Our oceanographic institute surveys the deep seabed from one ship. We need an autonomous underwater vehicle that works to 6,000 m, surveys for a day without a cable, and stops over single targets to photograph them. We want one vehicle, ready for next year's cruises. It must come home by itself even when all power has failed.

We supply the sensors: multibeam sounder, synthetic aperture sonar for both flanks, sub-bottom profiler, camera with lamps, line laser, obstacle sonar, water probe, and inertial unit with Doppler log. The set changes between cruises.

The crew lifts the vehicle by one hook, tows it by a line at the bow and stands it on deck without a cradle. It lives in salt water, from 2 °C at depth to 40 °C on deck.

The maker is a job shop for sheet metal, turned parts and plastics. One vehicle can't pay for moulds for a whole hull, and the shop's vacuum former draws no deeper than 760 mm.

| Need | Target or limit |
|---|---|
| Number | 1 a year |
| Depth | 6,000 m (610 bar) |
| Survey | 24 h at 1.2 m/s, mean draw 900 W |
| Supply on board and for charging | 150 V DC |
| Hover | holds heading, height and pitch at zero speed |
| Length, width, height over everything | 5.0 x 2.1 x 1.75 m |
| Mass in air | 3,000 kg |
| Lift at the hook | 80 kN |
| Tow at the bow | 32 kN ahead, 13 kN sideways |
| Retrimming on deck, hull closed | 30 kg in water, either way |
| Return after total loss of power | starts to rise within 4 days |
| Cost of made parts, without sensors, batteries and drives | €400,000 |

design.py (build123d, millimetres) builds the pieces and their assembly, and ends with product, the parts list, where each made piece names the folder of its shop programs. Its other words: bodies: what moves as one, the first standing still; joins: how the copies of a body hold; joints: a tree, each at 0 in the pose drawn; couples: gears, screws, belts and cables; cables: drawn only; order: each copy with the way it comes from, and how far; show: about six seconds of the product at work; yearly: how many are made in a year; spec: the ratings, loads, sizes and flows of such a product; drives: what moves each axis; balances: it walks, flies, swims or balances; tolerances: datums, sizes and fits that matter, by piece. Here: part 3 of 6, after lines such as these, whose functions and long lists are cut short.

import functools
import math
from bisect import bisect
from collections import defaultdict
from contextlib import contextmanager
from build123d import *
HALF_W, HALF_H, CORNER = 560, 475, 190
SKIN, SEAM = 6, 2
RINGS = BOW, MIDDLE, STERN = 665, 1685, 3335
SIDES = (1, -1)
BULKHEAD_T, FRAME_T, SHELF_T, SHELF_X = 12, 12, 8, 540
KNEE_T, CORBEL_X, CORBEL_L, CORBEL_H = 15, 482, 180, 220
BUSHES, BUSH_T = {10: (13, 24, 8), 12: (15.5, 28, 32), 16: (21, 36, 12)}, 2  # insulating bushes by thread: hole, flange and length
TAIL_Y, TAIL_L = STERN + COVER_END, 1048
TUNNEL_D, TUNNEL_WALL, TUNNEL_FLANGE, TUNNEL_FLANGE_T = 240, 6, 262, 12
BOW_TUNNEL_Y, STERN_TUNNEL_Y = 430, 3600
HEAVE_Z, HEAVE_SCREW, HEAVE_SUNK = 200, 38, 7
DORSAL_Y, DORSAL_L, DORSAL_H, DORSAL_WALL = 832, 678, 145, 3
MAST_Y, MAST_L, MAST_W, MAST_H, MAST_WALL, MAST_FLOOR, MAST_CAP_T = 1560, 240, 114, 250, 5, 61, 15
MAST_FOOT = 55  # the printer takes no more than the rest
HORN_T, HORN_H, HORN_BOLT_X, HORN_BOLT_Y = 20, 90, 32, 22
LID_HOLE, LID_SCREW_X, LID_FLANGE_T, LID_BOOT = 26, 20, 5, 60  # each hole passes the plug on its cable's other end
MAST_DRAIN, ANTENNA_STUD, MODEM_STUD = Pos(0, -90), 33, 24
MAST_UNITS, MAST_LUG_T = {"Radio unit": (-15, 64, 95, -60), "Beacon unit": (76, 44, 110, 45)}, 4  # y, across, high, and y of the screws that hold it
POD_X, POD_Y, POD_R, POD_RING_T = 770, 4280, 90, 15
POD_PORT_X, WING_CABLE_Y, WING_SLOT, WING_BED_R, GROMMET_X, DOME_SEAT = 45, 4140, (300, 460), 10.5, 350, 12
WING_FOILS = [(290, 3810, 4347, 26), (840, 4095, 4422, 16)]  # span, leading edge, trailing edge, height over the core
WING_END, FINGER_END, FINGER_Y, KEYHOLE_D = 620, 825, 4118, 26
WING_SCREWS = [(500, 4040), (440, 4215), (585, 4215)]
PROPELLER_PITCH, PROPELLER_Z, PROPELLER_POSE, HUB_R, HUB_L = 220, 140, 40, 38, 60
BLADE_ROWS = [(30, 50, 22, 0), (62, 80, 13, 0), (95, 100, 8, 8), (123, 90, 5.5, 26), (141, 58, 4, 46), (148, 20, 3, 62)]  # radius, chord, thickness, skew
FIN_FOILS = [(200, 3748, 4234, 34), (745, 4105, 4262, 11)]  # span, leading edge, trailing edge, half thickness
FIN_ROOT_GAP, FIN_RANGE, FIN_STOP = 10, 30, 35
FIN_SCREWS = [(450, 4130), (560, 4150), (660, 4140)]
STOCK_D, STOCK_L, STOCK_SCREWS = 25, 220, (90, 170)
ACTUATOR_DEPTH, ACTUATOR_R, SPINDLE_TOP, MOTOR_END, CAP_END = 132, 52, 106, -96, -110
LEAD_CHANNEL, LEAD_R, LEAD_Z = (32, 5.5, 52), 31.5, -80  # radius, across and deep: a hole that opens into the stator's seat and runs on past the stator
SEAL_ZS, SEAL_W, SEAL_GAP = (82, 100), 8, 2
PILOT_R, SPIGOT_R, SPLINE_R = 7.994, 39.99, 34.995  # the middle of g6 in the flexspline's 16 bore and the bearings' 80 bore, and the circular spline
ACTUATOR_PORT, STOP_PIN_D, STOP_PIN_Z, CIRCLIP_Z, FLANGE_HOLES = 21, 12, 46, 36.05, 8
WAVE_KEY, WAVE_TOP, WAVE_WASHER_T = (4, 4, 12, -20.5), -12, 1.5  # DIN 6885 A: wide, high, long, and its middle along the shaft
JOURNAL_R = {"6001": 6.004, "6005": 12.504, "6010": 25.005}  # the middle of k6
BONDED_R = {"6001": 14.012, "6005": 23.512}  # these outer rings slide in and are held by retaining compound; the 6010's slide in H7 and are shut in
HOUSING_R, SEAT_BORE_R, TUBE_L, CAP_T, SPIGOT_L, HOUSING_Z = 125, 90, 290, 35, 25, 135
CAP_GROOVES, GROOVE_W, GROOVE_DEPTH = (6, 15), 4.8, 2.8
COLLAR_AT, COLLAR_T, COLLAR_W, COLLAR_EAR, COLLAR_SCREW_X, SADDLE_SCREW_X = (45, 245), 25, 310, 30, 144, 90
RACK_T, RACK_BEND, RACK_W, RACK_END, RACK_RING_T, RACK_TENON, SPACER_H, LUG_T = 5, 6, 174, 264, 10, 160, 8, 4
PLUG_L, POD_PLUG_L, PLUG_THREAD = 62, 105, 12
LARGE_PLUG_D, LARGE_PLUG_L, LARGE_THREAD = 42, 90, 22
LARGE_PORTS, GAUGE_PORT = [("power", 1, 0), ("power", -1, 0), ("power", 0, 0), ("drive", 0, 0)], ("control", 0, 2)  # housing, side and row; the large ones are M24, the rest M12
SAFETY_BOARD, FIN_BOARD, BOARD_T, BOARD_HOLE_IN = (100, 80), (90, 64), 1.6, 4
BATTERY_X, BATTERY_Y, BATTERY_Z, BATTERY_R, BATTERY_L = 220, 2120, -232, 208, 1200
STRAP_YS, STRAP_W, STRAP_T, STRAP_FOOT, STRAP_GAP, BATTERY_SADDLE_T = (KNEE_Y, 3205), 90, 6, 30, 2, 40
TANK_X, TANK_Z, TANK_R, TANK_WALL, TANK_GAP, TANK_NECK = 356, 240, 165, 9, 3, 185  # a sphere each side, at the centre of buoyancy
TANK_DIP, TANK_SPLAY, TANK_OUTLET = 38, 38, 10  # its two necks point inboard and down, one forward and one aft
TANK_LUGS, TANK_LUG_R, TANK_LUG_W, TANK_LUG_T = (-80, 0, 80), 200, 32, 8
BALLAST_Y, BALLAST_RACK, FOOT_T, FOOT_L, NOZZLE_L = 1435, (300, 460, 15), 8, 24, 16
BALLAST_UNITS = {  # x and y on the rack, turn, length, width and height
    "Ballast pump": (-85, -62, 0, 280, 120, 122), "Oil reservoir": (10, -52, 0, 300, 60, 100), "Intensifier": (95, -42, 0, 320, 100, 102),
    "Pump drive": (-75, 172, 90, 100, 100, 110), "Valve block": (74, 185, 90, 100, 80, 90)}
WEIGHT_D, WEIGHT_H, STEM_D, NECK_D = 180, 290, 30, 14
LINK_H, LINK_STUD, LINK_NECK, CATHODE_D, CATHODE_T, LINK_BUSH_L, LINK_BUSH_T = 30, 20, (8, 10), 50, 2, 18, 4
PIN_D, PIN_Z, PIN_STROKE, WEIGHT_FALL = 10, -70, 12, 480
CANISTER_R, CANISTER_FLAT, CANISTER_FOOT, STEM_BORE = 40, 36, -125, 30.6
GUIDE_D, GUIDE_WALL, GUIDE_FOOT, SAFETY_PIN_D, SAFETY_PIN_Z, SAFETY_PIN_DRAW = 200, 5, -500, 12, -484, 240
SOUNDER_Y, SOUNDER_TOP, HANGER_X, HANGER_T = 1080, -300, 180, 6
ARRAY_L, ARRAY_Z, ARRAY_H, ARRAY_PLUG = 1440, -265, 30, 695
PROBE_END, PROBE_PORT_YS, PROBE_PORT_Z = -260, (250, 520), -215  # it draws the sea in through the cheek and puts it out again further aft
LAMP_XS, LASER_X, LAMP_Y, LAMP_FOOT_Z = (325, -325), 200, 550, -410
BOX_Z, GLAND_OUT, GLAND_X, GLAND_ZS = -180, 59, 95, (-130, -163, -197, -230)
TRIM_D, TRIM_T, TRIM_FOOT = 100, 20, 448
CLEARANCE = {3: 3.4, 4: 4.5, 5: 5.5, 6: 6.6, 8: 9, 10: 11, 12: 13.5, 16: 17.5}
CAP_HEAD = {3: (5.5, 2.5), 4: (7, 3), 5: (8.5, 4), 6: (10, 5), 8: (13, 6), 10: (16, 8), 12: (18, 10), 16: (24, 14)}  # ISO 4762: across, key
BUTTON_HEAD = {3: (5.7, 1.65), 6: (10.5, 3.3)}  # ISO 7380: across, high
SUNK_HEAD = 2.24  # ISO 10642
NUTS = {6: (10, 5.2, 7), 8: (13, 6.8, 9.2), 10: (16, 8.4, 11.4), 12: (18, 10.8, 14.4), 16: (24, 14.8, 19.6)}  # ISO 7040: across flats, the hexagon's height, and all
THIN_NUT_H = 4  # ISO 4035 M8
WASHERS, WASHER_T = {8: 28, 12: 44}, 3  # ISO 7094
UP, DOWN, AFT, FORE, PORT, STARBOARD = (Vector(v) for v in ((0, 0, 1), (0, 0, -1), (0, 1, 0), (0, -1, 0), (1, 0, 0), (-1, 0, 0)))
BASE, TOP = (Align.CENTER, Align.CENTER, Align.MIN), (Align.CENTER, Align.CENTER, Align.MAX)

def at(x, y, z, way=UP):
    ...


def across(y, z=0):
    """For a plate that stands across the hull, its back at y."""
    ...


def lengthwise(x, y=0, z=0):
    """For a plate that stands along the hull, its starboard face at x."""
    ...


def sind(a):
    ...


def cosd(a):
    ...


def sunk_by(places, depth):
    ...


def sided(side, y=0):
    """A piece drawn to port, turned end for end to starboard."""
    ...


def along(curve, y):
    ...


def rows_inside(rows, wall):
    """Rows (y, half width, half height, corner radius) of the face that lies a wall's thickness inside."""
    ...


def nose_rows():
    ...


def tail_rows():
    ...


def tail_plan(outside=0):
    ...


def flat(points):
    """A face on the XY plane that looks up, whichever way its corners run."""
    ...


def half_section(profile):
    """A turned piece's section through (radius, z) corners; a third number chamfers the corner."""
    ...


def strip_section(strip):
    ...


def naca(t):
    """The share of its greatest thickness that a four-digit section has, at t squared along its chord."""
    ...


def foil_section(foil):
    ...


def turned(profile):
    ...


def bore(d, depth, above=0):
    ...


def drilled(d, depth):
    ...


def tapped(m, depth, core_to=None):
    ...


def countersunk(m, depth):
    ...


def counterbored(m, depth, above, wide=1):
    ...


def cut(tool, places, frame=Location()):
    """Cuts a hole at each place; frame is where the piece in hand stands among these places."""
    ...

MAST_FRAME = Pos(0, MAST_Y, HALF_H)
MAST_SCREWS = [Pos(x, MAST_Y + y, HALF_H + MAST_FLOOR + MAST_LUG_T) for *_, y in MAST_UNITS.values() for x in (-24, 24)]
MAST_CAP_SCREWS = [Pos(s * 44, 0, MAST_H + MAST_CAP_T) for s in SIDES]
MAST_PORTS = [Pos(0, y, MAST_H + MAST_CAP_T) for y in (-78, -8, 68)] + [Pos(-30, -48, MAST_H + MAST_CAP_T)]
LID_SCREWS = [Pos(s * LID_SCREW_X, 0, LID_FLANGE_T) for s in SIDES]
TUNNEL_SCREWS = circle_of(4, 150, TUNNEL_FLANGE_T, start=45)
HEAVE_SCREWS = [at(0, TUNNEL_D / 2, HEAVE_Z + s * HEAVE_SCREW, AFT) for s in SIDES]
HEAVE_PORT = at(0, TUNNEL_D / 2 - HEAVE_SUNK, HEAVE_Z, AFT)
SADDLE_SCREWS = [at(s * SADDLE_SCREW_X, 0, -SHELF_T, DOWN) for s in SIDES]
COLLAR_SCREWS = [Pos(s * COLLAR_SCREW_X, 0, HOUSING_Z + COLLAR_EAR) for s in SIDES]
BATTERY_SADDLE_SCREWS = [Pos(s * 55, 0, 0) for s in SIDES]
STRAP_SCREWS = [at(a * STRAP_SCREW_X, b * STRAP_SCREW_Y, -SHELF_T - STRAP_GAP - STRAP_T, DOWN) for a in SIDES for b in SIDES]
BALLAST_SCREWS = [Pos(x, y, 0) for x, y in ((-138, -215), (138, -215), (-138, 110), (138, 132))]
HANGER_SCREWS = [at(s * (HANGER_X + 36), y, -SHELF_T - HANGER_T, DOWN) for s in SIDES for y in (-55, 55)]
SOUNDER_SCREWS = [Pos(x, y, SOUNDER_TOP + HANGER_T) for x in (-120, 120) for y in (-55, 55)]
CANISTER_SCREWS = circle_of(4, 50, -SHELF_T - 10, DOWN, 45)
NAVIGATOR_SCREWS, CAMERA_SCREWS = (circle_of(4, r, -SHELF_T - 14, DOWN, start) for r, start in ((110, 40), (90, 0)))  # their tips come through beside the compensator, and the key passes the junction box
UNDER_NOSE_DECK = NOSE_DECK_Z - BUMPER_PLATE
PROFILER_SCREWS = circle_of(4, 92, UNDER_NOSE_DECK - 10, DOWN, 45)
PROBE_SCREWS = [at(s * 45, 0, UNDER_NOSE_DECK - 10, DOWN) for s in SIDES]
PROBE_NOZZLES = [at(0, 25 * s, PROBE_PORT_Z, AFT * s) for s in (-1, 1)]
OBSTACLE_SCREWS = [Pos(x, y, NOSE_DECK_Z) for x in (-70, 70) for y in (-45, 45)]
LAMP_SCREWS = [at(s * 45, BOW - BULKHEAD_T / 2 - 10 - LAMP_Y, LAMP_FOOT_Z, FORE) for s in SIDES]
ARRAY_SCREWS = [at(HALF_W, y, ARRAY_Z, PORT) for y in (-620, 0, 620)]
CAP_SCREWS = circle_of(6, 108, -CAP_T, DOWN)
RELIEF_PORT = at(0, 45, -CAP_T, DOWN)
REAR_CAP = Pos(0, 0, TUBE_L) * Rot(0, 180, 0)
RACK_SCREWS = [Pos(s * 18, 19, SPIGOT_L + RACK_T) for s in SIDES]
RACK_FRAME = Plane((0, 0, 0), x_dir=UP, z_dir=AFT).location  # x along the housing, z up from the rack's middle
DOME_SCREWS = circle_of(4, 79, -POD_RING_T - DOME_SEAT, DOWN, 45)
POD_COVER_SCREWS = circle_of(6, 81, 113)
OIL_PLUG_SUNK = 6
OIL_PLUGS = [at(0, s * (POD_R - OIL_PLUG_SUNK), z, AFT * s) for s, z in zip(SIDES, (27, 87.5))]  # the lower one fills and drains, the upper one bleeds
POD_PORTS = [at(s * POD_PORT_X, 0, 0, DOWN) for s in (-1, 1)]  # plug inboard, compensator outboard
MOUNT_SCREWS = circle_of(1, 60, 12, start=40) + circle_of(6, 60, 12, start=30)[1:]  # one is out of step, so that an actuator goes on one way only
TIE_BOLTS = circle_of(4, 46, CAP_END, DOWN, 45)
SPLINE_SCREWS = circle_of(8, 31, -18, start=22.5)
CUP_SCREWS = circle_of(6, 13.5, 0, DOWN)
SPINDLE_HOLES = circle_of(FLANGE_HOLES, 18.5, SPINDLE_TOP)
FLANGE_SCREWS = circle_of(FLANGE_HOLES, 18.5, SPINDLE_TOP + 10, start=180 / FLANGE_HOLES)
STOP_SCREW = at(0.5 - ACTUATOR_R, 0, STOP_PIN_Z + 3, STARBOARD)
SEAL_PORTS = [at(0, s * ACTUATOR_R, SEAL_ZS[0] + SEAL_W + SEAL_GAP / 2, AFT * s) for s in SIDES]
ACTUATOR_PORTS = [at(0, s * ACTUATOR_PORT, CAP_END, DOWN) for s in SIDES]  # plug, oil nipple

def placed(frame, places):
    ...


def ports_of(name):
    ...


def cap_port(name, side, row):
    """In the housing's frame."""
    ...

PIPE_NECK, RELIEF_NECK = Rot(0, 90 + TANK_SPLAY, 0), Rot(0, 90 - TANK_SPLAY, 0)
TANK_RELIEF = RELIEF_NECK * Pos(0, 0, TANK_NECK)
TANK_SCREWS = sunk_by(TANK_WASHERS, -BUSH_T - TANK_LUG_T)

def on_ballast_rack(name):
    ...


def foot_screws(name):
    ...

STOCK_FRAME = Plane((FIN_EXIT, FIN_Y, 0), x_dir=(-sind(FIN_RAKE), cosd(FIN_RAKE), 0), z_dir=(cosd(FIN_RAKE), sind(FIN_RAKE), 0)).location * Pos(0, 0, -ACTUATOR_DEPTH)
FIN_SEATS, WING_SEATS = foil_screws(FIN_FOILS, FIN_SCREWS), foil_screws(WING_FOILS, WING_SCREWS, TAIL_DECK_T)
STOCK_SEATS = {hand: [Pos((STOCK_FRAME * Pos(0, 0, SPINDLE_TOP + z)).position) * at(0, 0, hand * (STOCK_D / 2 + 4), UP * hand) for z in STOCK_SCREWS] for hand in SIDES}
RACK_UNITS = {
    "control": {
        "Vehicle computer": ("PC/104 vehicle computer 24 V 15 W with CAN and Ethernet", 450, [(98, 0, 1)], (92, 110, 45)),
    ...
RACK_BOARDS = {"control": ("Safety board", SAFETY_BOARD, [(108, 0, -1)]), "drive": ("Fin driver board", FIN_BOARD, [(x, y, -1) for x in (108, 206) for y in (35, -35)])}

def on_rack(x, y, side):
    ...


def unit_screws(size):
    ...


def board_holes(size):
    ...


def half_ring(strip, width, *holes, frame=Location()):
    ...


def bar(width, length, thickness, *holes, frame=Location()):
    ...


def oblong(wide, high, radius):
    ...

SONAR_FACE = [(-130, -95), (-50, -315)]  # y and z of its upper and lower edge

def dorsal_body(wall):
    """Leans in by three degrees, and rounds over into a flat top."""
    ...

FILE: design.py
DORSAL_OPENINGS = [[(Plane((0, MAST_Y - DORSAL_Y, DORSAL_H)), Face(Wire.make_ellipse(MAST_W / 2 + 1.5, MAST_L / 2 + 1.5)))]]


def make_dorsal_fairing():
    outer, inner = dorsal_body(0), dorsal_body(DORSAL_WALL)
    with BuildPart() as shell:
        add(outer)
        add(inner, mode=Mode.SUBTRACT)
        Box(300, 2 * DORSAL_L, 200, align=BASE, mode=Mode.INTERSECT)
        for plane, face in DORSAL_OPENINGS[0]:
            extrude(plane * face, amount=60, both=True, mode=Mode.SUBTRACT)
        cut(bore(20, 25), [at(110, 230, 45, PORT)])
    return shell.part


def mast_outline(inside=0):
    return Face(Wire.make_ellipse(MAST_W / 2 - inside, MAST_L / 2 - inside))


def make_mast_foot():
    with BuildPart() as foot:
        extrude(mast_outline(), amount=MAST_FOOT, dir=UP)
        cut(bore(CLEARANCE[6], 80), MAST_SCREWS, MAST_FRAME)
        cut(bore(30, 0, MAST_FLOOR), [Pos()])
        cut(bore(11, 0, MAST_FLOOR), [MAST_DRAIN])
    return foot.part


def make_mast():
    with BuildPart() as mast:
        extrude(Pos(0, 0, MAST_FOOT) * mast_outline(), amount=MAST_H - MAST_FOOT, dir=UP)
        extrude(Pos(0, 0, MAST_FLOOR) * mast_outline(MAST_WALL), amount=MAST_H, dir=UP, mode=Mode.SUBTRACT)
        with Locations([Pos(p.position.X * 1.07, 0, MAST_H) for p in MAST_CAP_SCREWS]):
            Box(16, 14, 30, align=TOP)
        cut(bore(3.8, 24), sunk_by(MAST_CAP_SCREWS, MAST_CAP_T))
        cut(bore(CLEARANCE[6], 20), MAST_SCREWS, MAST_FRAME)
        cut(bore(30, 0, MAST_FLOOR), [Pos()])
        cut(bore(11, 0, MAST_FLOOR), [MAST_DRAIN])
    return mast.part


def make_mast_cap():
    frame = Pos(0, 0, MAST_H)
    with BuildPart() as cap:
        with BuildSketch():
            Ellipse(MAST_W / 2, MAST_L / 2)
        extrude(amount=MAST_CAP_T)
        cut(bore(CLEARANCE[5], 20), MAST_CAP_SCREWS, frame)
        cut(bore(CLEARANCE[12], 20), MAST_PORTS, frame)
    return cap.part


# ---- Tunnels

def tunnel_end(y, rows, start=0):
    """Height at the middle and slope in degrees of the plane just under the skin."""
    inner = [(r[0], r[2]) for r in rows_inside(rows, SKIN)]
    fore, aft = (along(inner, y - start + s * TUNNEL_D / 2) for s in (-1, 1))
    return math.floor((fore + aft) / 2 - 1), round(math.degrees(math.atan2(aft - fore, TUNNEL_D)), 1)


TUNNEL_ENDS = {"Bow": tunnel_end(BOW_TUNNEL_Y, nose_rows()), "Stern": tunnel_end(STERN_TUNNEL_Y, tail_rows(), TAIL_Y)}
TUNNEL_FRAMES = {"Bow": Pos(0, BOW_TUNNEL_Y, 0), "Stern": sided(-1, STERN_TUNNEL_Y)}


def tunnel(which):
    height, slope = TUNNEL_ENDS[which]
    with BuildPart() as tube:
        with BuildSketch():
            Circle(TUNNEL_D / 2)
            Circle(TUNNEL_D / 2 - TUNNEL_WALL, mode=Mode.SUBTRACT)
        extrude(amount=HALF_H + 20, both=True)
        for s in SIDES:
            split(bisect_by=Plane((0, 0, s * height), z_dir=(0, sind(abs(slope)), -s * cosd(slope))))
        cut(bore(CLEARANCE[6], 10), HEAVE_SCREWS)
        cut(bore(25, 3, 10), [HEAVE_PORT])
    return tube.part


def make_bow_tunnel():
    return tunnel("Bow")


def make_stern_tunnel():
    return tunnel("Stern")


def make_tunnel_flange():
    with BuildPart() as flange:
        with BuildSketch():
            RectangleRounded(TUNNEL_FLANGE + 6, TUNNEL_FLANGE + 6, 40)
            Circle(TUNNEL_D / 2 + 0.15, mode=Mode.SUBTRACT)
        extrude(amount=TUNNEL_FLANGE_T)
        cut(bore(CLEARANCE[6], 20), TUNNEL_SCREWS)
    return flange.part



def foil_half(foils, plan, hand, *holes):
    sections = [foil_section(f) for f in foils]
    with BuildPart() as half:
        loft(sections, ruled=True)
        extrude(plan, amount=50, dir=UP, mode=Mode.INTERSECT)
        if hand < 0:
            mirror(about=Plane.XY, mode=Mode.REPLACE)
        for tool, places in holes:
            cut(tool, places)
    return half.part


def wing_plan():
    with BuildSketch() as plan:
        add(flat([(295, 3700), (FINGER_END, 3700), (FINGER_END, FINGER_Y), (WING_END, FINGER_Y), (WING_END, 4500), (295, 4500)]))
        fillet(plan.vertices().sort_by_distance((WING_END, FINGER_Y))[0], 10)
        add(tail_plan(1), mode=Mode.SUBTRACT)
    return plan.faces().sort_by(SortBy.AREA)[-1]


WING_BED = (at(WING_SLOT[0], WING_CABLE_Y, 0, PORT), WING_BED_R, WING_END - WING_SLOT[0] + 5)  # frame, radius, length


def make_wing_half():
    """The pod's cable lies in its bed, so that the core stays whole."""
    return foil_half(WING_FOILS, wing_plan(), 1, (bore(2 * WING_BED_R, 0, WING_BED[2]), WING_BED[:1]), (counterbored(6, 40, 20), [seat for seat, _ in WING_SEATS]))


def make_tapped_wing_half():
    return foil_half(WING_FOILS, wing_plan(), -1, (bore(6, 40), [Pos(x, y, 0) for x, y in WING_SCREWS]))


def fin_plan():
    root = [(STOCK_FRAME * Pos(x, 0, ACTUATOR_DEPTH + FIN_ROOT_GAP)).position for x in (-300, 400)]
    return flat([(root[0].X, root[0].Y), (800, root[0].Y), (800, root[1].Y), (root[1].X, root[1].Y)])


STOCK_BED = (STOCK_FRAME * Pos(0, 0, SPINDLE_TOP), STOCK_D / 2, STOCK_L + 2)  # frame, radius, length
STOCK_GROOVE = (bore(STOCK_D, 0, STOCK_BED[2]).fuse(Solid.make_sphere(STOCK_D / 2, Plane((0, 0, STOCK_BED[2])))), STOCK_BED[:1])


def make_fin_half():
    return foil_half(FIN_FOILS, fin_plan(), 1, STOCK_GROOVE, (counterbored(6, 40, 20), [seat for seat, _ in FIN_SEATS] + STOCK_SEATS[1]))


def make_tapped_fin_half():
    return foil_half(FIN_FOILS, fin_plan(), -1, STOCK_GROOVE, (bore(6, 40), [Pos(x, y, 0) for x, y in FIN_SCREWS]), (counterbored(6, 40, 20), STOCK_SEATS[-1]))


# ---- Fin actuator: titanium, filled with oil from a compensator

def make_fin_stock():
    top = SPINDLE_TOP
    with BuildPart() as stock:
        revolve(half_section([(0, top - 3), (7.98, top - 3, 0.5), (7.98, top), (24, top, 0.5), (24, top + 10, 0.5), (STOCK_D / 2, top + 10), (STOCK_D / 2, top + STOCK_L, 1), (0, top + STOCK_L)]), Axis.Z)
        cut(bore(CLEARANCE[6], 10), FLANGE_SCREWS)
        cut(bore(6, 40), STOCK_SEATS[1], STOCK_FRAME)
    return stock.part


def make_bearing_housing():
    """Seats for two 6010 bearings and two lip seals 50 x 68 x 8, back to back; the room between these is filled with oil through one port and bled through the other."""
    with BuildPart() as housing:
        revolve(half_section([(40, 0, 1), (68, 0, 0.5), (68, 12, 0.5), (ACTUATOR_R, 12), (ACTUATOR_R, 100, 2), (34, SEAL_ZS[1], 1), (34, SEAL_ZS[0]), (32, SEAL_ZS[0]), (32, 78), (40, 78)]), Axis.Z)
        cut(bore(CLEARANCE[6], 12), MOUNT_SCREWS)
        cut(tapped(5, 12), sunk_by(TIE_BOLTS, -CAP_END))
        cut(bore(8, 14, 1), [STOP_SCREW])
        cut(tapped(6, 11, 20), SEAL_PORTS)
    return housing.part


def make_spindle():
    """Journals for two 6010 bearings, and a groove for a circlip DIN 471 50 x 2."""
    r = JOURNAL_R["6010"]
    groove = [(r, CIRCLIP_Z), (23.5, CIRCLIP_Z), (23.5, CIRCLIP_Z + 2.15), (r, CIRCLIP_Z + 2.15)]
    with BuildPart() as spindle:
        revolve(half_section([(0, 1), (PILOT_R, 1, 0.5), (PILOT_R, 4), (20, 4, 0.5), (20, 14), (29, 14, 0.5), (29, 20, 0.3), (r, 20), *groove, (r, 79), (24.98, 80), (24.98, SPINDLE_TOP, 1),
                              (8, SPINDLE_TOP, 0.5), (8, SPINDLE_TOP - 4), (0, SPINDLE_TOP - 4)]), Axis.Z)
        cut(tapped(5, 10), sunk_by(CUP_SCREWS, 4))
        cut(tapped(6, 12), SPINDLE_HOLES)
        cut(drilled(STOP_PIN_D - 0.02, 15), [at(26, 0, STOP_PIN_Z, PORT)])
    return spindle.part


def stop_window():
    """Its sides meet the pin at either stop."""
    side = lambda s, r: (r * cosd(FIN_STOP) - STOP_PIN_D / 2 * sind(FIN_STOP), s * (r * sind(FIN_STOP) + STOP_PIN_D / 2 * cosd(FIN_STOP)))
    return flat([side(-1, 20), side(-1, 62), side(1, 62), side(1, 20)])


STOP_WINDOW = (36, STOP_PIN_Z + 8)


def make_stop_ring():
    """A set screw through the housing's wall clocks it."""
    with BuildPart() as ring:
        revolve(half_section([(33, 36, 0.5), (39.95, 36, 0.5), (39.95, 62, 0.5), (33, 62, 0.5)]), Axis.Z)
        extrude(Pos(0, 0, STOP_WINDOW[0]) * stop_window(), amount=STOP_WINDOW[1] - STOP_WINDOW[0], mode=Mode.SUBTRACT)
        cut(bore(8.2, 22), [STOP_SCREW])
    return ring.part

def make_motor_housing():
    """Seats for a size 20 strain wave gear, a 6001 bearing and a stator 60 across."""
    outside = [(SPIGOT_R, 19.7, 1), (SPIGOT_R, 9.6), (38, 9.6), (38, 6), (SPIGOT_R, 6), (SPIGOT_R, 0), (ACTUATOR_R, 0, 0.5), (ACTUATOR_R, MOTOR_END, 0.5)]
    inside = [(30, MOTOR_END, 1), (30, -52), (28, -52), (28, -48.3), (20, -45), (BONDED_R["6001"], -45, 0.5), (BONDED_R["6001"], -37), (11, -37), (11, -34), (22, -34), (22, -30), (35, -30), (35, 19.7, 0.5)]
    with BuildPart() as housing:
        revolve(half_section(outside + inside), Axis.Z)
        cut(bore(CLEARANCE[5], -CAP_END), TIE_BOLTS)
        cut(tapped(3, 9), sunk_by(SPLINE_SCREWS, 12))
        cut(bore(4.5, 12), [Pos(-17.5, 0, -34)])  # for the oil
        cut(drilled(*LEAD_CHANNEL[1:]), [Pos(LEAD_CHANNEL[0], 0, -30)])  # for the encoder's lead
    return housing.part


def keyway(key, radius, depth):
    wide, high, long, middle = key
    with BuildSketch(Plane((radius - depth, 0, middle), x_dir=UP, z_dir=PORT)) as slot:
        SlotOverall(long, wide)
    return slot.sketch


def make_rotor_shaft():
    r, top = JOURNAL_R["6001"], WAVE_TOP - 0.3
    seat = keyway(WAVE_KEY, 6, 2.5)
    with BuildPart() as shaft:
        revolve(half_section([(0, -92), (r, -92, 0.5), (r, -83.7), (7, -83.7), (7, -52), (8, -52), (8, -45), (r, -45), (r, -36), (5.99, -35), (5.99, top, 0.5), (0, top)]), Axis.Z)
        extrude(seat, amount=WAVE_KEY[1], mode=Mode.SUBTRACT)
        cut(tapped(4, 10), [Pos(0, 0, top)])
    return shaft.part


def make_actuator_cap():
    with BuildPart() as cap:
        revolve(half_section([(0, CAP_END), (ACTUATOR_R, CAP_END, 1), (ACTUATOR_R, MOTOR_END, 0.5), (29.97, MOTOR_END), (29.97, -92), (28, -92), (28, -88.4), (29.97, -88.4), (29.97, -84, 1),
                              (BONDED_R["6001"], -84, 0.5), (BONDED_R["6001"], -92), (11, -92), (11, -94), (0, -94)]), Axis.Z)
        cut(bore(CLEARANCE[5], 20), TIE_BOLTS)
        cut(tapped(12, PLUG_THREAD + 1, 40), ACTUATOR_PORTS)
    return cap.part


# ---- Main thruster: oil-filled

KEY = (8, 7, 32, 57)  # DIN 6885 A: wide, high, long, and its middle along the shaft
SHAFT_R, SHAFT_END, DRIVE_PIN_Z = 15, 196, 146
DOME_L = 95
POD_COMPENSATOR, INDICATOR_D = (44, 68, 96), 5  # across, long, and to the tip of its indicator rod when full
SLEEVE_D, SLEEVE_Z = 30, 117


def make_motor_can():
    """Seats for a 6005 bearing and a stator 140 across."""
    with BuildPart() as can:
        revolve(half_section([(0, 0), (POD_R, 0, 0.5), (POD_R, 105, 0.5), (70, 105, 1.5), (70, 32), (67, 32), (67, 22), (BONDED_R["6005"], 22, 0.5), (BONDED_R["6005"], 10), (19, 10), (19, 8), (0, 8)]), Axis.Z)
        cut(tapped(8, 16), sunk_by(DOME_SCREWS, POD_RING_T + DOME_SEAT))
        cut(tapped(6, 14), sunk_by(POD_COVER_SCREWS, 8))
        cut(tapped(12, PLUG_THREAD + 1, 22), POD_PORTS)
        cut(bore(15, 0, OIL_PLUG_SUNK + 1), OIL_PLUGS)
        cut(tapped(8, 12, 22), OIL_PLUGS)
    return can.part


def make_motor_cover():
    """Seats for two 6005 bearings and a lip seal 30 x 40 x 7."""
    with BuildPart() as cover:
        revolve(half_section([(BONDED_R["6005"], 93, 0.5), (69.96, 93, 1), (69.96, 97.5), (68, 97.5), (68, 101.1), (69.96, 101.1), (69.96, 105), (POD_R, 105, 0.5), (POD_R, 113, 1), (72, 113), (HUB_R, 137),
                              (20, 137, 0.5), (20, 130), (18, 130), (18, 117), (BONDED_R["6005"], 117)]), Axis.Z)
        cut(bore(CLEARANCE[6], 10), POD_COVER_SCREWS)
    return cover.part


def make_propeller_shaft():
    r, seat = JOURNAL_R["6005"], keyway(KEY, SHAFT_R, 4)
    with BuildPart() as shaft:
        revolve(half_section([(0, 10), (r, 10, 0.5), (r, 22), (SHAFT_R, 22, 0.5), (SHAFT_R, 82), (18, 82), (18, 91), (SHAFT_R, 91), (SHAFT_R, 92.7),
                              (r, 92.7), (r, 118), (12.49, 119), (12.49, SHAFT_END, 1), (0, SHAFT_END)]), Axis.Z)
        extrude(seat, amount=KEY[1], mode=Mode.SUBTRACT)
        cut(bore(5.98, 30), [at(15, 0, DRIVE_PIN_Z, PORT)])
        cut(tapped(10, 24), [Pos(0, 0, SHAFT_END)])
    return shaft.part


def make_pod_dome():
    """Floods through the hole at its tip, so that the sea presses on the compensator, whose rod shows the oil's level in a second hole."""
    base, tip = -POD_RING_T, -POD_RING_T - DOME_L
    with BuildPart() as dome:
        with BuildSketch(Plane.XZ):
            with BuildLine():
                Polyline((12, tip + 1), (12, tip + 24), (45, tip + 30), (70, tip + 62), (70, base), (POD_R, base), (POD_R, tip + POD_R))
                RadiusArc((POD_R, tip + POD_R), (12, tip + 1), POD_R)
            make_face()
        revolve(axis=Axis.Z)
        cut(bore(14, 0, 70), DOME_SCREWS)
        cut(bore(12.4, DOME_SEAT), DOME_SCREWS)
        cut(bore(28, -20, 130), POD_PORTS[:1])
        cut(bore(POD_COMPENSATOR[0] + 3, 0, POD_COMPENSATOR[1] + 2), POD_PORTS[1:])
        cut(bore(2 * INDICATOR_D, 0, 130), POD_PORTS[1:])
    return dome.part


BLADE_Z, BLADE_EDGE, HUB_BORE = PROPELLER_Z + HUB_L / 2, 1.2, 25.3
PRINT_POSES = {hand: Rot(90, 0, 0) * Rot(0, 50, 0) * Rot(0, 0, 23 * hand) * Pos(0, 0, -BLADE_Z) for hand in SIDES}  # a propeller lies aslant in the printer's room


def blade_section(radius, chord, thick, skew, hand):
    """A NACA four-digit section at the pitch's angle, its thin edge trailing."""
    angle = math.atan2(PROPELLER_PITCH, math.tau * radius)
    plane = Plane((radius, -hand * skew, BLADE_Z + skew * math.tan(angle)), x_dir=(0, -hand * math.cos(angle), math.sin(angle)), z_dir=PORT)
    spots = [k / 8 for k in range(-8, 9)]
    half = lambda t: naca(abs(t)) * (thick - 0.3 * BLADE_EDGE) / 2 + t * t * BLADE_EDGE / 2
    points = [plane.from_local_coords((chord * (t * t - 0.5), math.copysign(half(t), t), 0)) for t in spots]
    return Wire([Edge.make_spline(points, parameters=spots), Edge.make_line(points[-1], points[0])])


def propeller(hand):
    """One piece: three skewed blades of constant pitch, and a hub whose slot takes the shaft's cross pin."""
    top, pose = PROPELLER_Z + HUB_L, PRINT_POSES[hand]
    blade = Solid.make_loft([blade_section(*row, hand) for row in BLADE_ROWS])
    with BuildPart() as screw:
        revolve(pose * half_section([(HUB_BORE / 2, PROPELLER_Z, 0.5), (HUB_R, PROPELLER_Z, 0.5), (HUB_R, top - 6), (HUB_R - 2, top), (HUB_BORE / 2, top, 0.5)]).rotate(Axis.Z, 60), Axis.Z.located(pose))
        add([pose * Rot(0, 0, a) * blade for a in range(0, 360, 120)])
        with BuildSketch(Plane(pose * Pos(0, 0, PROPELLER_Z))):
            SlotOverall(58, 6.2)
        extrude(amount=DRIVE_PIN_Z + 3.5 - PROPELLER_Z, mode=Mode.SUBTRACT)
    return screw.part


def make_port_propeller():
    return propeller(-1)


def make_starboard_propeller():
    return propeller(1)


SPINNER_SCREW = Pos(0, 0, PROPELLER_Z + HUB_L + 26)


def make_spinner():
    base, tip = PROPELLER_Z + HUB_L, SPINNER_SCREW.position.Z
    with BuildPart() as spinner:
        revolve(half_section([(0, base), (HUB_R - 2, base), (HUB_R - 2, base + 8), (28, base + 18), (16, tip), (0, tip)]), Axis.Z)
        cut(countersunk(10, 30), [SPINNER_SCREW])
    return spinner.part



def make_housing_tube():
    seat, bore_r = SPIGOT_L + 3, SEAT_BORE_R - 1
    with BuildPart() as tube:
        revolve(half_section([(SEAT_BORE_R, 0, 1.5), (HOUSING_R, 0, 1), (HOUSING_R, TUBE_L, 1), (SEAT_BORE_R, TUBE_L, 1.5), (SEAT_BORE_R, TUBE_L - seat), (bore_r, TUBE_L - seat), (bore_r, seat), (SEAT_BORE_R, seat)]), Axis.Z)
        cut(tapped(8, 17), sunk_by(CAP_SCREWS + placed(REAR_CAP, CAP_SCREWS), CAP_T))
    return tube.part


def end_cap(ports, *holes):
    """Two piston grooves for O-rings of 3.53 cord."""
    r = SEAT_BORE_R - 0.03
    grooves = [p for z in CAP_GROOVES for p in ((r, z - GROOVE_W / 2), (SEAT_BORE_R - GROOVE_DEPTH, z - GROOVE_W / 2), (SEAT_BORE_R - GROOVE_DEPTH, z + GROOVE_W / 2), (r, z + GROOVE_W / 2))]
    with BuildPart() as cap:
        revolve(half_section([(0, -CAP_T), (HOUSING_R, -CAP_T, 2), (HOUSING_R, 0, 1), (r, 0), *grooves, (r, SPIGOT_L, 1.5), (0, SPIGOT_L)]), Axis.Z)
        cut(bore(CLEARANCE[8], CAP_T), CAP_SCREWS)
        cut(tapped(12, PLUG_THREAD + 3, 70), ports)
        for tool, places in holes:
            cut(tool, places)
    return cap.part


def port_cap(name):
    """Every lead leaves by this cap, so that the rack is wired on the bench and the tube slides off it."""
    small, large = ([cap_port(*p) for p in ports_of(name) if (p in LARGE_PORTS) == is_large] for is_large in (False, True))
    return end_cap(small, (tapped(24, LARGE_THREAD + 5, 70), large), (tapped(5, 11), sunk_by(RACK_SCREWS, RACK_T)))


def make_control_cap():
    return port_cap("control")


def make_power_cap():
    return port_cap("power")


def make_drive_cap():
    return port_cap("drive")


def make_rear_cap():
    return end_cap([RELIEF_PORT])


RACK_STRIP = ((SPIGOT_L, 28), -90, RACK_T, [28 - RACK_T / 2 - RACK_BEND, (90, RACK_BEND), RACK_END - SPIGOT_L - RACK_T - RACK_BEND])


def rack(name):
    """A tongue at its root is screwed to the port cap, and a ring bears its end in the tube."""
    units = [(spot, size) for _, _, spots, size in RACK_UNITS[name].values() for spot in spots]
    _, board, spots = RACK_BOARDS.get(name, (None, None, []))
    with BuildPart() as tray:
        extrude(strip_section(RACK_STRIP), amount=RACK_W / 2, both=True)
        with Locations([(SPIGOT_L, s * (RACK_W / 2 + 30), 0) for s in SIDES]):
            Box(54, RACK_W, 80, mode=Mode.SUBTRACT)
        with Locations([(RACK_END, s * (RACK_TENON / 2 + 10), 0) for s in SIDES]):
            Box(2 * RACK_RING_T, 20, 20, mode=Mode.SUBTRACT)
        if name in ("control", "power"):
            with Locations([(155, s * 62, 0) for s in SIDES]):
                Box(26, 26, 20, mode=Mode.SUBTRACT)
        cut(bore(CLEARANCE[5], 10), RACK_SCREWS, RACK_FRAME)
        cut(bore(4, 12), [on_rack(*spot) * p for spot, size in units for p in unit_screws(size)])
        if spots:
            cut(bore(3, RACK_T), [on_rack(*spot) * p for spot in spots for p in board_holes(board)])
    return tray.part


def make_control_rack():
    return rack("control")


def make_power_rack():
    return rack("power")


def make_drive_rack():
    return rack("drive")


def make_rack_ring():
    with BuildPart() as ring:
        with BuildSketch():
            Circle(SEAT_BORE_R - 1.3)
            Circle(70, mode=Mode.SUBTRACT)
            Rectangle(RACK_TENON + 0.5, RACK_T + 0.4, mode=Mode.SUBTRACT)
        extrude(amount=RACK_RING_T)
    return ring.part


COLLAR_FRAME = across(COLLAR_T / 2)


def make_housing_saddle():
    with BuildPart() as saddle:
        with BuildSketch():
            Rectangle(COLLAR_W, HOUSING_Z - 1, align=(Align.CENTER, Align.MIN))
            with Locations((0, HOUSING_Z)):
                Circle(HOUSING_R, mode=Mode.SUBTRACT)
        extrude(amount=COLLAR_T)
        cut(tapped(10, 24), sunk_by(SADDLE_SCREWS, SHELF_T), COLLAR_FRAME)
        cut(tapped(8, 22), sunk_by(COLLAR_SCREWS, COLLAR_EAR + 1), COLLAR_FRAME)
    return saddle.part


def make_housing_collar():
    with BuildPart() as collar:
        with BuildSketch() as outline:
            with Locations((0, HOUSING_Z)):
                Circle(HOUSING_R + 20)
                Rectangle(COLLAR_W, 2 * COLLAR_EAR)
                Circle(HOUSING_R, mode=Mode.SUBTRACT)
            with Locations((0, HOUSING_Z + 1)):
                Rectangle(2 * COLLAR_W, COLLAR_W, align=(Align.CENTER, Align.MAX), mode=Mode.SUBTRACT)
            with Locations([(s * (COLLAR_SCREW_X + 16), HOUSING_Z + COLLAR_EAR) for s in SIDES]):
                RectangleRounded(60, 120, 6.5, align=(Align.CENTER, Align.MIN), mode=Mode.SUBTRACT)
        extrude(amount=COLLAR_T)
        cut(bore(CLEARANCE[8], COLLAR_EAR), COLLAR_SCREWS, COLLAR_FRAME)
    return collar.part


def board(size):
    with BuildPart() as bare:
        with BuildSketch():
            Rectangle(*size)
        extrude(amount=BOARD_T)
        cut(bore(3.2, 0, 2), board_holes(size))
    return bare.part


def make_safety_board():
    return board(SAFETY_BOARD)


def make_fin_driver_board():
    return board(FIN_BOARD)


# ---- What stands on the shelves and hangs from them

def sling(half, bottom, thickness, bend, floor, foot, gap):
    """A strap from shelf to shelf: two feet, two legs, and bends round what it holds. The screws draw it tight across the gap."""
    top, knee = -SHELF_T - gap - thickness, 1.5 * thickness
    drop = top - bottom - bend - knee
    under = [(90, bend), floor, (90, bend)] if floor else [(180, bend)]
    return (-half - thickness - knee - foot, top), 0, thickness, [foot, (-90, knee), drop, *under, drop, (-90, knee), foot]


BATTERY_STRAP = sling(BATTERY_X + BATTERY_R, BATTERY_Z - BATTERY_R, STRAP_T, BATTERY_R, 2 * BATTERY_X, STRAP_FOOT, STRAP_GAP)
HANGER_STRIP = sling(HANGER_X, SOUNDER_TOP + HANGER_T, HANGER_T, 9, 2 * HANGER_X - 18, 42, 0)


def make_battery_strap():
    return half_ring(BATTERY_STRAP, STRAP_W, (bore(CLEARANCE[10], 8), STRAP_SCREWS))


def make_sounder_hanger():
    return half_ring(HANGER_STRIP, 160, (bore(CLEARANCE[8], 8), HANGER_SCREWS + SOUNDER_SCREWS))


BATTERY_SADDLE_FRAME = across(BATTERY_SADDLE_T / 2)


def make_battery_saddle():
    with BuildPart() as saddle:
        with BuildSketch():
            with Locations((0, -SHELF_T)):
                Rectangle(2 * (BATTERY_X + BATTERY_R - 20), 112, align=(Align.CENTER, Align.MAX))
            with Locations([(s * BATTERY_X, BATTERY_Z) for s in SIDES]):
                Circle(BATTERY_R, mode=Mode.SUBTRACT)
        extrude(amount=BATTERY_SADDLE_T)
        cut(tapped(10, 30), sunk_by(BATTERY_SADDLE_SCREWS, SHELF_T), BATTERY_SADDLE_FRAME)
    return saddle.part


def make_ballast_rack():
    """The ballast units stand on it in the sea, which cools them."""
    feet = [on_ballast_rack(name) * p for name in BALLAST_UNITS for p in foot_screws(name)]
    return bar(*BALLAST_RACK, (bore(CLEARANCE[8], 20), BALLAST_SCREWS), (bore(8, 30), feet), frame=Pos(0, 0, -BALLAST_RACK[2]))


WEIGHT_TOP = WEIGHT_H - HALF_H
LINK_END = LINK_BUSH_T + CATHODE_T
STEM_FOOT, LATCH_Z = WEIGHT_TOP + LINK_H + 2 * LINK_END, PIN_Z + PIN_D / 2
LINK_SEATS = [Pos(0, 0, WEIGHT_TOP), at(0, 0, STEM_FOOT, DOWN)]  # on the weight, and under the stem
SAFETY_PIN = at(GUIDE_D / 2, 0, SAFETY_PIN_Z, PORT)
RELEASE_SEAT = at(CANISTER_FLAT, 0, PIN_Z, PORT)


def make_release_canister():
    """Its cone leads the weight's stem into the bore."""
    top, r = -SHELF_T, STEM_BORE / 2
    with BuildPart() as canister:
        revolve(half_section([(r, top), (60, top, 0.5), (60, top - 10, 0.5), (CANISTER_R, top - 10), (CANISTER_R, CANISTER_FOOT, 1), (32, CANISTER_FOOT), (r, CANISTER_FOOT + 25)]), Axis.Z)
        with Locations((CANISTER_FLAT, 0, PIN_Z)):
            Box(10, 40, 30, align=(Align.MIN, Align.CENTER, Align.CENTER), mode=Mode.SUBTRACT)
        cut(bore(CLEARANCE[6], 10), CANISTER_SCREWS)
        cut(tapped(16, PLUG_THREAD + 3, 25), [RELEASE_SEAT])
    return canister.part


def make_drop_weight():
    """The lower thread takes the stud of the jack that raises it."""
    with BuildPart() as weight:
        revolve(half_section([(0, -HALF_H), (WEIGHT_D / 2, -HALF_H, 2), (WEIGHT_D / 2, WEIGHT_TOP, 15), (0, WEIGHT_TOP)]), Axis.Z)
        cut(tapped(20, LINK_BUSH_L + 4), LINK_SEATS[:1])
        cut(tapped(12, LINK_BUSH_L + 4), [at(0, 0, -HALF_H, DOWN)])
    return weight.part


def make_weight_guide():
    """Lets the weight slide out when the vehicle is pitched. On deck and on the crane a safety pin lies across its mouth."""
    with BuildPart() as tube:
        with BuildSketch(Plane.XY.offset(GUIDE_FOOT)):
            Circle(GUIDE_D / 2)
            Circle(GUIDE_D / 2 - GUIDE_WALL, mode=Mode.SUBTRACT)
        extrude(amount=-SHELF_T - GUIDE_FOOT)
        cut(bore(50, 20), [at(GUIDE_D / 2, 0, PIN_Z, PORT)])
        cut(bore(SAFETY_PIN_D + 0.5, GUIDE_D), [SAFETY_PIN, at(GUIDE_D / 2, 0, -SHELF_T - 20, PORT)])  # the upper holes let the air out
    return tube.part


def make_trim_weight():
    """As many go into each well as float and level the vehicle with its payload."""
    with BuildPart() as disc:
        with BuildSketch():
            Circle(TRIM_D / 2)
            Circle(CLEARANCE[8] / 2, mode=Mode.SUBTRACT)
        extrude(amount=TRIM_T)
    return disc.part


def make_weight_stem():
    """Its cone pushes the pin back, and the pin snaps in under its head, whichever way the weight is turned."""
    r, neck, low = STEM_D / 2, NECK_D / 2, LATCH_Z - PIN_D - 2
    with BuildPart() as stem:
        revolve(half_section([(0, STEM_FOOT), (r, STEM_FOOT, 1), (r, low), (neck, low), (neck, LATCH_Z), (r, LATCH_Z), (r, LATCH_Z + 10), (4, LATCH_Z + 40), (0, LATCH_Z + 40)]), Axis.Z)
        cut(tapped(20, LINK_BUSH_L + 4), LINK_SEATS[1:])
    return stem.part


# ---- Bought parts

def hexagon(across_flats, low, high):
    return Solid.extrude(Pos(0, 0, low) * flat([(across_flats / math.sqrt(3) * cosd(a), across_flats / math.sqrt(3) * sind(a)) for a in range(0, 360, 60)]), (0, 0, high - low))


def body_of(*solids, without=()):
    with BuildPart() as unit:
        for solid in solids:
            add(solid)
        for solid in without:
            add(solid, mode=Mode.SUBTRACT)
    return unit.part


def round_bar(d, low, high, edge=0):
    return turned([(0, low), (d / 2, low, edge), (d / 2, high, edge), (0, high)] if edge else [(0, low), (d / 2, low), (d / 2, high), (0, high)])


def block(x, y, z):
    """Each size is a width about the middle, or two ends."""
    (x0, x1), (y0, y1), (z0, z1) = (v if isinstance(v, tuple) else (-v / 2, v / 2) for v in (x, y, z))
    return Solid.make_box(x1 - x0, y1 - y0, z1 - z0, Plane((x0, y0, z0)))


def ring(inner, outer, low, high):
    return turned([(inner / 2, low), (outer / 2, low), (outer / 2, high), (inner / 2, high)])


def holes_at(d, depth, places):
    return [p * bore(d, depth) for p in places]


def shank(m, length):
    return [(0, -length), (m / 2, -length, min(0.6, 0.12 * m))]


def cap_screw(m, length):
    head, key = CAP_HEAD[m]
    return body_of(turned([*shank(m, length), (m / 2, 0), (head / 2, 0), (head / 2, m, 0.1 * m), (0, m)]), without=[hexagon(key, 0.45 * m, m)])


def countersunk_screw(m, length):
    head = SUNK_HEAD * m / 2
    return body_of(turned([*shank(m, length), (m / 2, m / 2 - head), (head, 0), (0, 0)]), without=[hexagon(CAP_HEAD[m][1] - 1, -0.45 * m, 0)])


def button_screw(m, length):
    head, high = BUTTON_HEAD[m]
    crown = [(head / 2, 0), (head / 2, 0.15 * high), (0.45 * head, 0.4 * high), (0.35 * head, 0.75 * high), (0.21 * head, high), (0, high)]
    return body_of(turned([*shank(m, length), (m / 2, 0), *crown]), without=[hexagon(0.6 * m, 0.4 * high, high)])


def tapping_screw():
    return body_of(turned([(0, -32), (0.5, -32), (2.4, -28.2), (2.4, 0), (4.55, 0), (4.55, 2.3), (3, 4), (0, 4)]), without=[block(5, 1, (2, 4)), block(1, 5, (2, 4))])


def lock_nut(m):
    flats, high, overall = NUTS[m]
    return body_of(hexagon(flats, 0, high), turned([(0, high), (0.47 * flats, high), (0.4 * flats, overall), (0, overall)]), without=[round_bar(m, 0, 20)])


def thin_nut():
    return body_of(hexagon(NUTS[8][0], 0, THIN_NUT_H), without=[round_bar(8, 0, THIN_NUT_H)])


def foam_washer(m):
    return body_of(ring(CLEARANCE[m], WASHERS[m], 0, WASHER_T))


def washer(hole, across_rim, thickness):
    return body_of(ring(hole, across_rim, 0, thickness))


def insulating_bush(m):
    """Its flange stands on z = 0."""
    hole, flange, length = BUSHES[m]
    return body_of(ring(m + 0.4, flange, 0, BUSH_T), ring(m + 0.4, hole - 0.2, 0.5 - length, 0))


def set_screw(m, length):
    return body_of(turned([*shank(m, length), (m / 2, 0), (0, 0)]), without=[hexagon(m / 2, -5, 0)])


def threaded_rod(m, length):
    return body_of(turned([*shank(m, length), (m / 2, 0), (0, 0)]))


def circlip():
    """DIN 471 50 x 2"""
    lugs = block((-30, -23), 16, (0, 2)) & round_bar(59.4, 0, 2)
    return body_of(Pos(1, 0, 0) * round_bar(55.2, 0, 2), lugs, without=[round_bar(47, 0, 2), block((-32, 0), 3, (0, 2)), *holes_at(2.5, 2, [Pos(-27, s * 4.8, 2) for s in SIDES])])


def dowel(d, length):
    return body_of(round_bar(d, 0, length, 0.1 * d))


def o_ring(inside, cord):
    return body_of(Solid.make_torus((inside + cord) / 2, cord / 2))


BEARINGS = {"6001": (12, 28, 8), "6005": (25, 47, 12), "6010": (50, 80, 16)}


def bearing_ring(size, outer):
    inside, outside, wide = BEARINGS[size]
    race = inside + 0.32 * (outside - inside)
    return body_of(ring(race + 0.6, outside, 0, wide) if outer else ring(inside, race, 0, wide))


def lip_seal(shaft, seat, wide):
    """DIN 3760"""
    r = shaft / 2
    return body_of(turned([(r + 1, wide), (seat / 2, wide), (seat / 2, 0), (seat / 2 - 2, 0), (seat / 2 - 2, wide - 2), (r + 2.5, wide - 2), (r + 2.5, 1), (r - 0.2, 1), (r - 0.2, 2.5), (r + 1, 4)]))


def shaft_key(size):
    wide, high, long, _ = size
    with BuildPart() as key:
        with BuildSketch():
            SlotOverall(long, wide)
        extrude(amount=high)
    return key.part


def thruster_stator():
    return body_of(turned([(46, 32), (48, 32), (48, 25, 2), (65, 25, 2), (65, 32), (69.97, 32), (69.97, 82), (65, 82), (65, 89, 2), (48, 89, 2), (48, 82), (46, 82)]))


def thruster_rotor():
    return body_of(ring(2 * SHAFT_R + 0.04, 90, 32, 82), without=[block((0, SHAFT_R + 3.3), KEY[0] + 0.02, (32, 82))])


def stud(length=PLUG_THREAD, m=12):
    return round_bar(m, -length, 0)


def wet_plug(longer=0):
    """A bulkhead connector with its keyed plug and locking sleeve on."""
    plug = turned([(0, 9), (8, 9), (8, 14), (11, 14, 1), (11, 40, 1), (9, 40), (9, PLUG_L - 14), (7.5, PLUG_L), (0, PLUG_L)])
    return body_of(stud(), hexagon(19, 0, 9 + longer), Pos(0, 0, longer) * plug)


def mains_plug():
    """From the face that its socket is screwed into."""
    r = LARGE_PLUG_D / 2
    return turned([(0, 0), (r - 4, 0), (r - 4, 18), (r, 18, 1), (r, 56, 1), (r - 4, 56), (r - 4, LARGE_PLUG_L - 20), (12, LARGE_PLUG_L), (0, LARGE_PLUG_L)])


def large_plug():
    return body_of(stud(LARGE_THREAD, 24), hexagon(36, 0, 12), mains_plug())


def inline_socket():
    """Moulded onto its cable, so that both sides may lie in the sea; a flange holds it in the lid."""
    flange = Solid.extrude(oblong(2 * LID_SCREW_X + 14, 30, 12), UP * LID_FLANGE_T)
    boot = turned([(0, -LID_BOOT), (6, -LID_BOOT), (12, 25 - LID_BOOT), (12, 0), (0, 0)])
    return body_of(flange, boot, without=holes_at(CLEARANCE[5], LID_FLANGE_T, LID_SCREWS))


def deck_socket():
    return body_of(inline_socket(), round_bar(22, LID_FLANGE_T, 42, 2))


def relief_valve():
    return body_of(stud(), hexagon(19, 0, 9), round_bar(17, 9, 24, 2))


def pod_plug():
    return body_of(stud(), round_bar(22, 0, POD_PLUG_L - 12, 1), round_bar(16, 0, POD_PLUG_L, 1))


def pod_compensator():
    across_case, long, tip = POD_COMPENSATOR
    return body_of(on_stud(across_case, long, 3), round_bar(INDICATOR_D, long, tip))


def oil_plug():
    return body_of(stud(8, 8), round_bar(14, 0, 4, 0.5), without=[hexagon(4, 1, 4)])


NIPPLE_L = 30


def hose_nipple():
    return body_of(stud(), hexagon(17, 0, 8), round_bar(10, 8, NIPPLE_L, 1), without=[round_bar(5, -PLUG_THREAD, NIPPLE_L)])


def pipe_union():
    return body_of(stud(), hexagon(19, 0, 9), round_bar(12, 9, 14), hexagon(17, 14, NIPPLE_L), without=[round_bar(4, -PLUG_THREAD, NIPPLE_L)])


def on_stud(d, high, edge=2, length=PLUG_THREAD):
    return body_of(stud(length), round_bar(d, 0, high, edge))


def inlet_filter():
    return body_of(on_stud(28, 50), without=[round_bar(5, -PLUG_THREAD, 44), at(0, 0, 36, PORT) * round_bar(8, -20, 20)])


def whip_antenna():
    return body_of(stud(ANTENNA_STUD), turned([(0, 0), (11, 0), (11, 40), (5, 60), (4, 190, 1), (0, 190)]))


def satellite_antenna():
    return body_of(stud(ANTENNA_STUD), turned([(0, 0), (27, 0), (27, 22), (24, 34), (14, 43), (0, 46)]))


def strobe():
    return body_of(stud(ANTENNA_STUD), turned([(0, 0), (22, 0), (22, 42), (16, 42), (16, 66), (10, 76), (0, 78)]))


def beacon_antenna():
    return body_of(stud(ANTENNA_STUD), turned([(0, 0), (17, 0), (17, 42), (12, 52), (0, 55)]))


def mast_unit(name):
    """A bottle on a lug, which two of the mast's screws hold."""
    y, d, high, screw_y = MAST_UNITS[name]
    holes = [Pos(p.position.X, screw_y, MAST_LUG_T) for p in MAST_SCREWS[:2]]
    return body_of(Pos(0, y, 0) * round_bar(d, 0, high, 2), block(64, (screw_y - 8, y), (0, MAST_LUG_T)), without=holes_at(CLEARANCE[6], MAST_LUG_T, holes))


def vent_knob():
    return body_of(turned([(0, -SKIN), (13.95, -SKIN), (13.95, 0), (16, 0), (16, 3, 1), (8, 5), (12, 16, 2), (0, 18)]))


def deck_plug():
    return body_of(inline_socket(), round_bar(28, LID_FLANGE_T, 30, 1), block(8, 40, (30, 50)))


SHACKLE_GAP, SHACKLE_BAR, SHACKLE_BOW = HORN_T + 0.6, 16, 62


def shackle_bow():
    """Its pin lies along z, and the bow points along x."""
    half = (SHACKLE_GAP + SHACKLE_BAR) / 2
    with BuildPart() as bow:
        with BuildLine(Plane.XZ):
            Line((12, half), (SHACKLE_BOW - half, half))
            ThreePointArc((SHACKLE_BOW - half, half), (SHACKLE_BOW, 0), (SHACKLE_BOW - half, -half))
            Line((SHACKLE_BOW - half, -half), (12, -half))
        with BuildSketch(Plane((12, 0, half), z_dir=PORT)):
            Circle(SHACKLE_BAR / 2 - 0.5)
        sweep()
        with Locations([(0, 0, s * half) for s in SIDES]):
            Cylinder(20, SHACKLE_BAR)
        add([round_bar(20.5, 0, 40), round_bar(20, -40, 0)], mode=Mode.SUBTRACT)
    return bow.part


SHACKLE_END = SHACKLE_GAP / 2 + SHACKLE_BAR


def shackle_pin():
    return body_of(round_bar(20, -SHACKLE_END, SHACKLE_END), hexagon(24, SHACKLE_END, SHACKLE_END + 10))


def anode():
    return body_of(turned([(4.5, 0), (35, 0), (30, 25), (4.5, 25)]))


def socket(place, length=30, d=18):
    """The keyed plug of a bought unit."""
    return place * round_bar(d, -6, length, 1)


HEAVE_MOTOR_R, HEAVE_NOSE = 38, HEAVE_Z - 62


def heave_motor():
    foot = block(36, (100, TUNNEL_D), (HEAVE_Z - 50, HEAVE_Z + 50)) & round_bar(TUNNEL_D - 2 * TUNNEL_WALL, 0, HALF_H)
    motor = turned([(0, HEAVE_NOSE), (26, HEAVE_NOSE), (HEAVE_MOTOR_R, HEAVE_NOSE + 16), (HEAVE_MOTOR_R, HEAVE_Z + 70), (30, HEAVE_Z + 92), (14, HEAVE_Z + 104), (0, HEAVE_Z + 106)])
    return body_of(motor, block(16, (0, 102), (HEAVE_Z - 40, HEAVE_Z + 40)), foot, without=[round_bar(16.1, 0, HEAVE_NOSE + 50), *holes_at(6, 18, HEAVE_SCREWS), *holes_at(12, 16, [HEAVE_PORT]), HEAVE_PORT * round_bar(25, 0, 5)])


def heave_propeller():
    hub, middle = round_bar(52, HEAVE_NOSE - 50, HEAVE_NOSE - 0.5, 6), HEAVE_NOSE - 25
    rows = [(20, 36, 6), (50, 52, 5), (80, 66, 4), (102, 64, 3)]
    blade = Solid.make_loft([Wire.make_ellipse(chord / 2, thick / 2, Plane((r, 0, middle), x_dir=(0, -math.tau * r, 190), z_dir=PORT)) for r, chord, thick in rows])
    return body_of(hub, round_bar(16, middle, HEAVE_NOSE + 49.5), *(Rot(0, 0, a) * blade for a in range(45, 360, 90)))


def battery():
    """Lies along z from its forward end, its plug on x; two ribs locate it against the straps and saddles."""
    ribs = [round_bar(2 * BATTERY_R + 8, z - 6, z + 6) for z in (y - BATTERY_Y + s * (STRAP_W / 2 + 6.1) for y, s in zip(STRAP_YS, SIDES))]
    return body_of(round_bar(2 * BATTERY_R, 0, BATTERY_L, 12), *ribs, at(BATTERY_PLUG_R, 0, 0, DOWN) * mains_plug())


BATTERY_PLUG_R = 150


def ballast_tank():
    """The forward neck takes the pipe and the level probe's lead, the aft one the relief valve. The wall bears 610 bar from either side at 590 MPa."""
    lug = Solid.extrude(Pos(TANK_LUG_R - 20, 0, -KNEE_T / 2 - BUSH_T) * oblong(40 + TANK_LUG_W, TANK_LUG_W, TANK_LUG_W / 2 - 0.1), DOWN * TANK_LUG_T)
    necks = [neck * round_bar(40, TANK_R - 5, TANK_NECK, 1) for neck in (PIPE_NECK, RELIEF_NECK)]
    ports = [PIPE_NECK * Pos(-TANK_OUTLET, 0, 0) * round_bar(6, 0, TANK_NECK), TANK_RELIEF * bore(12, PLUG_THREAD + 3), TANK_RELIEF * bore(6, TANK_NECK)]
    return body_of(Solid.make_sphere(TANK_R, Plane.XY.rotated((0, 0, 180))), *necks, *(Rot(0, 0, a) * lug for a in TANK_LUGS),
                   without=[Solid.make_sphere(TANK_R - TANK_WALL, Plane.XY.rotated((0, 0, 180))), *ports, *holes_at(CLEARANCE[10] + 1, TANK_LUG_T, TANK_SCREWS)])


def flanged(d, flange, screws, m, top, bottom, plug):
    """A round unit that hangs by its flange."""
    under = screws[0].position.Z
    return body_of(round_bar(flange, under, top), round_bar(d, bottom, top, 4), socket(plug, 20), without=holes_at(CLEARANCE[m], 30, screws))


NAVIGATOR_PLUG, CAMERA_PLUG, PROFILER_PLUG, PROBE_PLUG = Rot(0, 0, -30) * at(0, -100, -70, FORE), Rot(0, 0, 30) * at(0, -80, -70, FORE), at(0, 80, -110, AFT), at(0, 25, -110, AFT)


def navigator():
    beams = [Pos(55 * cosd(a), 55 * sind(a), 5 - HALF_H) * round_bar(60, 0, 3) for a in range(45, 360, 90)]
    return body_of(flanged(200, 240, NAVIGATOR_SCREWS, 8, -SHELF_T, 5 - HALF_H, NAVIGATOR_PLUG), without=beams)


def camera():
    return body_of(flanged(160, 200, CAMERA_SCREWS, 8, -SHELF_T, 5 - HALF_H, CAMERA_PLUG), without=[round_bar(110, -HALF_H, 15 - HALF_H)])


def profiler():
    return flanged(160, 204, PROFILER_SCREWS, 6, UNDER_NOSE_DECK, -320, PROFILER_PLUG)

def water_probe():
    return body_of(block(110, 50, (UNDER_NOSE_DECK - 10, UNDER_NOSE_DECK)), round_bar(50, PROBE_END, UNDER_NOSE_DECK - 5, 3), socket(PROBE_PLUG),
                   *(socket(p, NOZZLE_L, 10) for p in PROBE_NOZZLES), without=holes_at(CLEARANCE[6], 20, PROBE_SCREWS))


OBSTACLE_PLUG, SOUNDER_PLUG = at(-85, 65, -110, AFT), at(-130, -85, -350, FORE)


def obstacle_sonar():
    side = Plane.YZ.offset(-110) * flat([(-130, UNDER_NOSE_DECK), (65, UNDER_NOSE_DECK), (65, -315), *SONAR_FACE[::-1]])
    return body_of(Solid.extrude(side, PORT * 220), socket(OBSTACLE_PLUG, 20), without=holes_at(8, 28, OBSTACLE_SCREWS))


def sounder():
    return body_of(block(340, 170, (5 - HALF_H, SOUNDER_TOP)), socket(SOUNDER_PLUG, 20), without=holes_at(8, 28, SOUNDER_SCREWS))


ARRAY_FRAME = lengthwise(HALF_W - SKIN, 0, ARRAY_Z)
ARRAY_TAIL = 42


def side_array():
    """Its holes are slots along its length."""
    slots = [Solid.extrude(Pos(p.position) * oblong(d + 5, d, d / 2 - 0.1), UP * deep) for p in placed(ARRAY_FRAME.inverse(), ARRAY_SCREWS) for d, deep in ((CLEARANCE[6], -SKIN), (12, SKIN))]
    return body_of(block(ARRAY_L, ARRAY_H, (0, 2 * SKIN)), socket(at(-ARRAY_PLUG, 0, 0, DOWN), ARRAY_TAIL), without=slots)


LAMP_TOP, LAMP_BOTTOM = -350, -445


def lamp(d):
    wall = BOW - BULKHEAD_T / 2 - LAMP_Y
    return body_of(round_bar(d, LAMP_BOTTOM, LAMP_TOP, 3), block(24, (0, wall - 5), (LAMP_FOOT_Z - 12, LAMP_FOOT_Z + 12)), block(106, (wall - 10, wall), (LAMP_FOOT_Z - 16, LAMP_FOOT_Z + 16)),
                   socket(Pos(0, 0, LAMP_TOP), 20), without=[round_bar(d - 16, LAMP_BOTTOM, LAMP_BOTTOM + 4), *holes_at(CLEARANCE[6], 12, LAMP_SCREWS)])


BOX_TOP = BOX_Z + 70
SIDE_GLANDS = {s: [at(s * GLAND_X, -GLAND_OUT, z, PORT * s) for z in GLAND_ZS] for s in SIDES}
TOP_GLANDS = {s: Pos(s * 45, -GLAND_OUT, BOX_TOP + 30) for s in (1, 0, -1)}
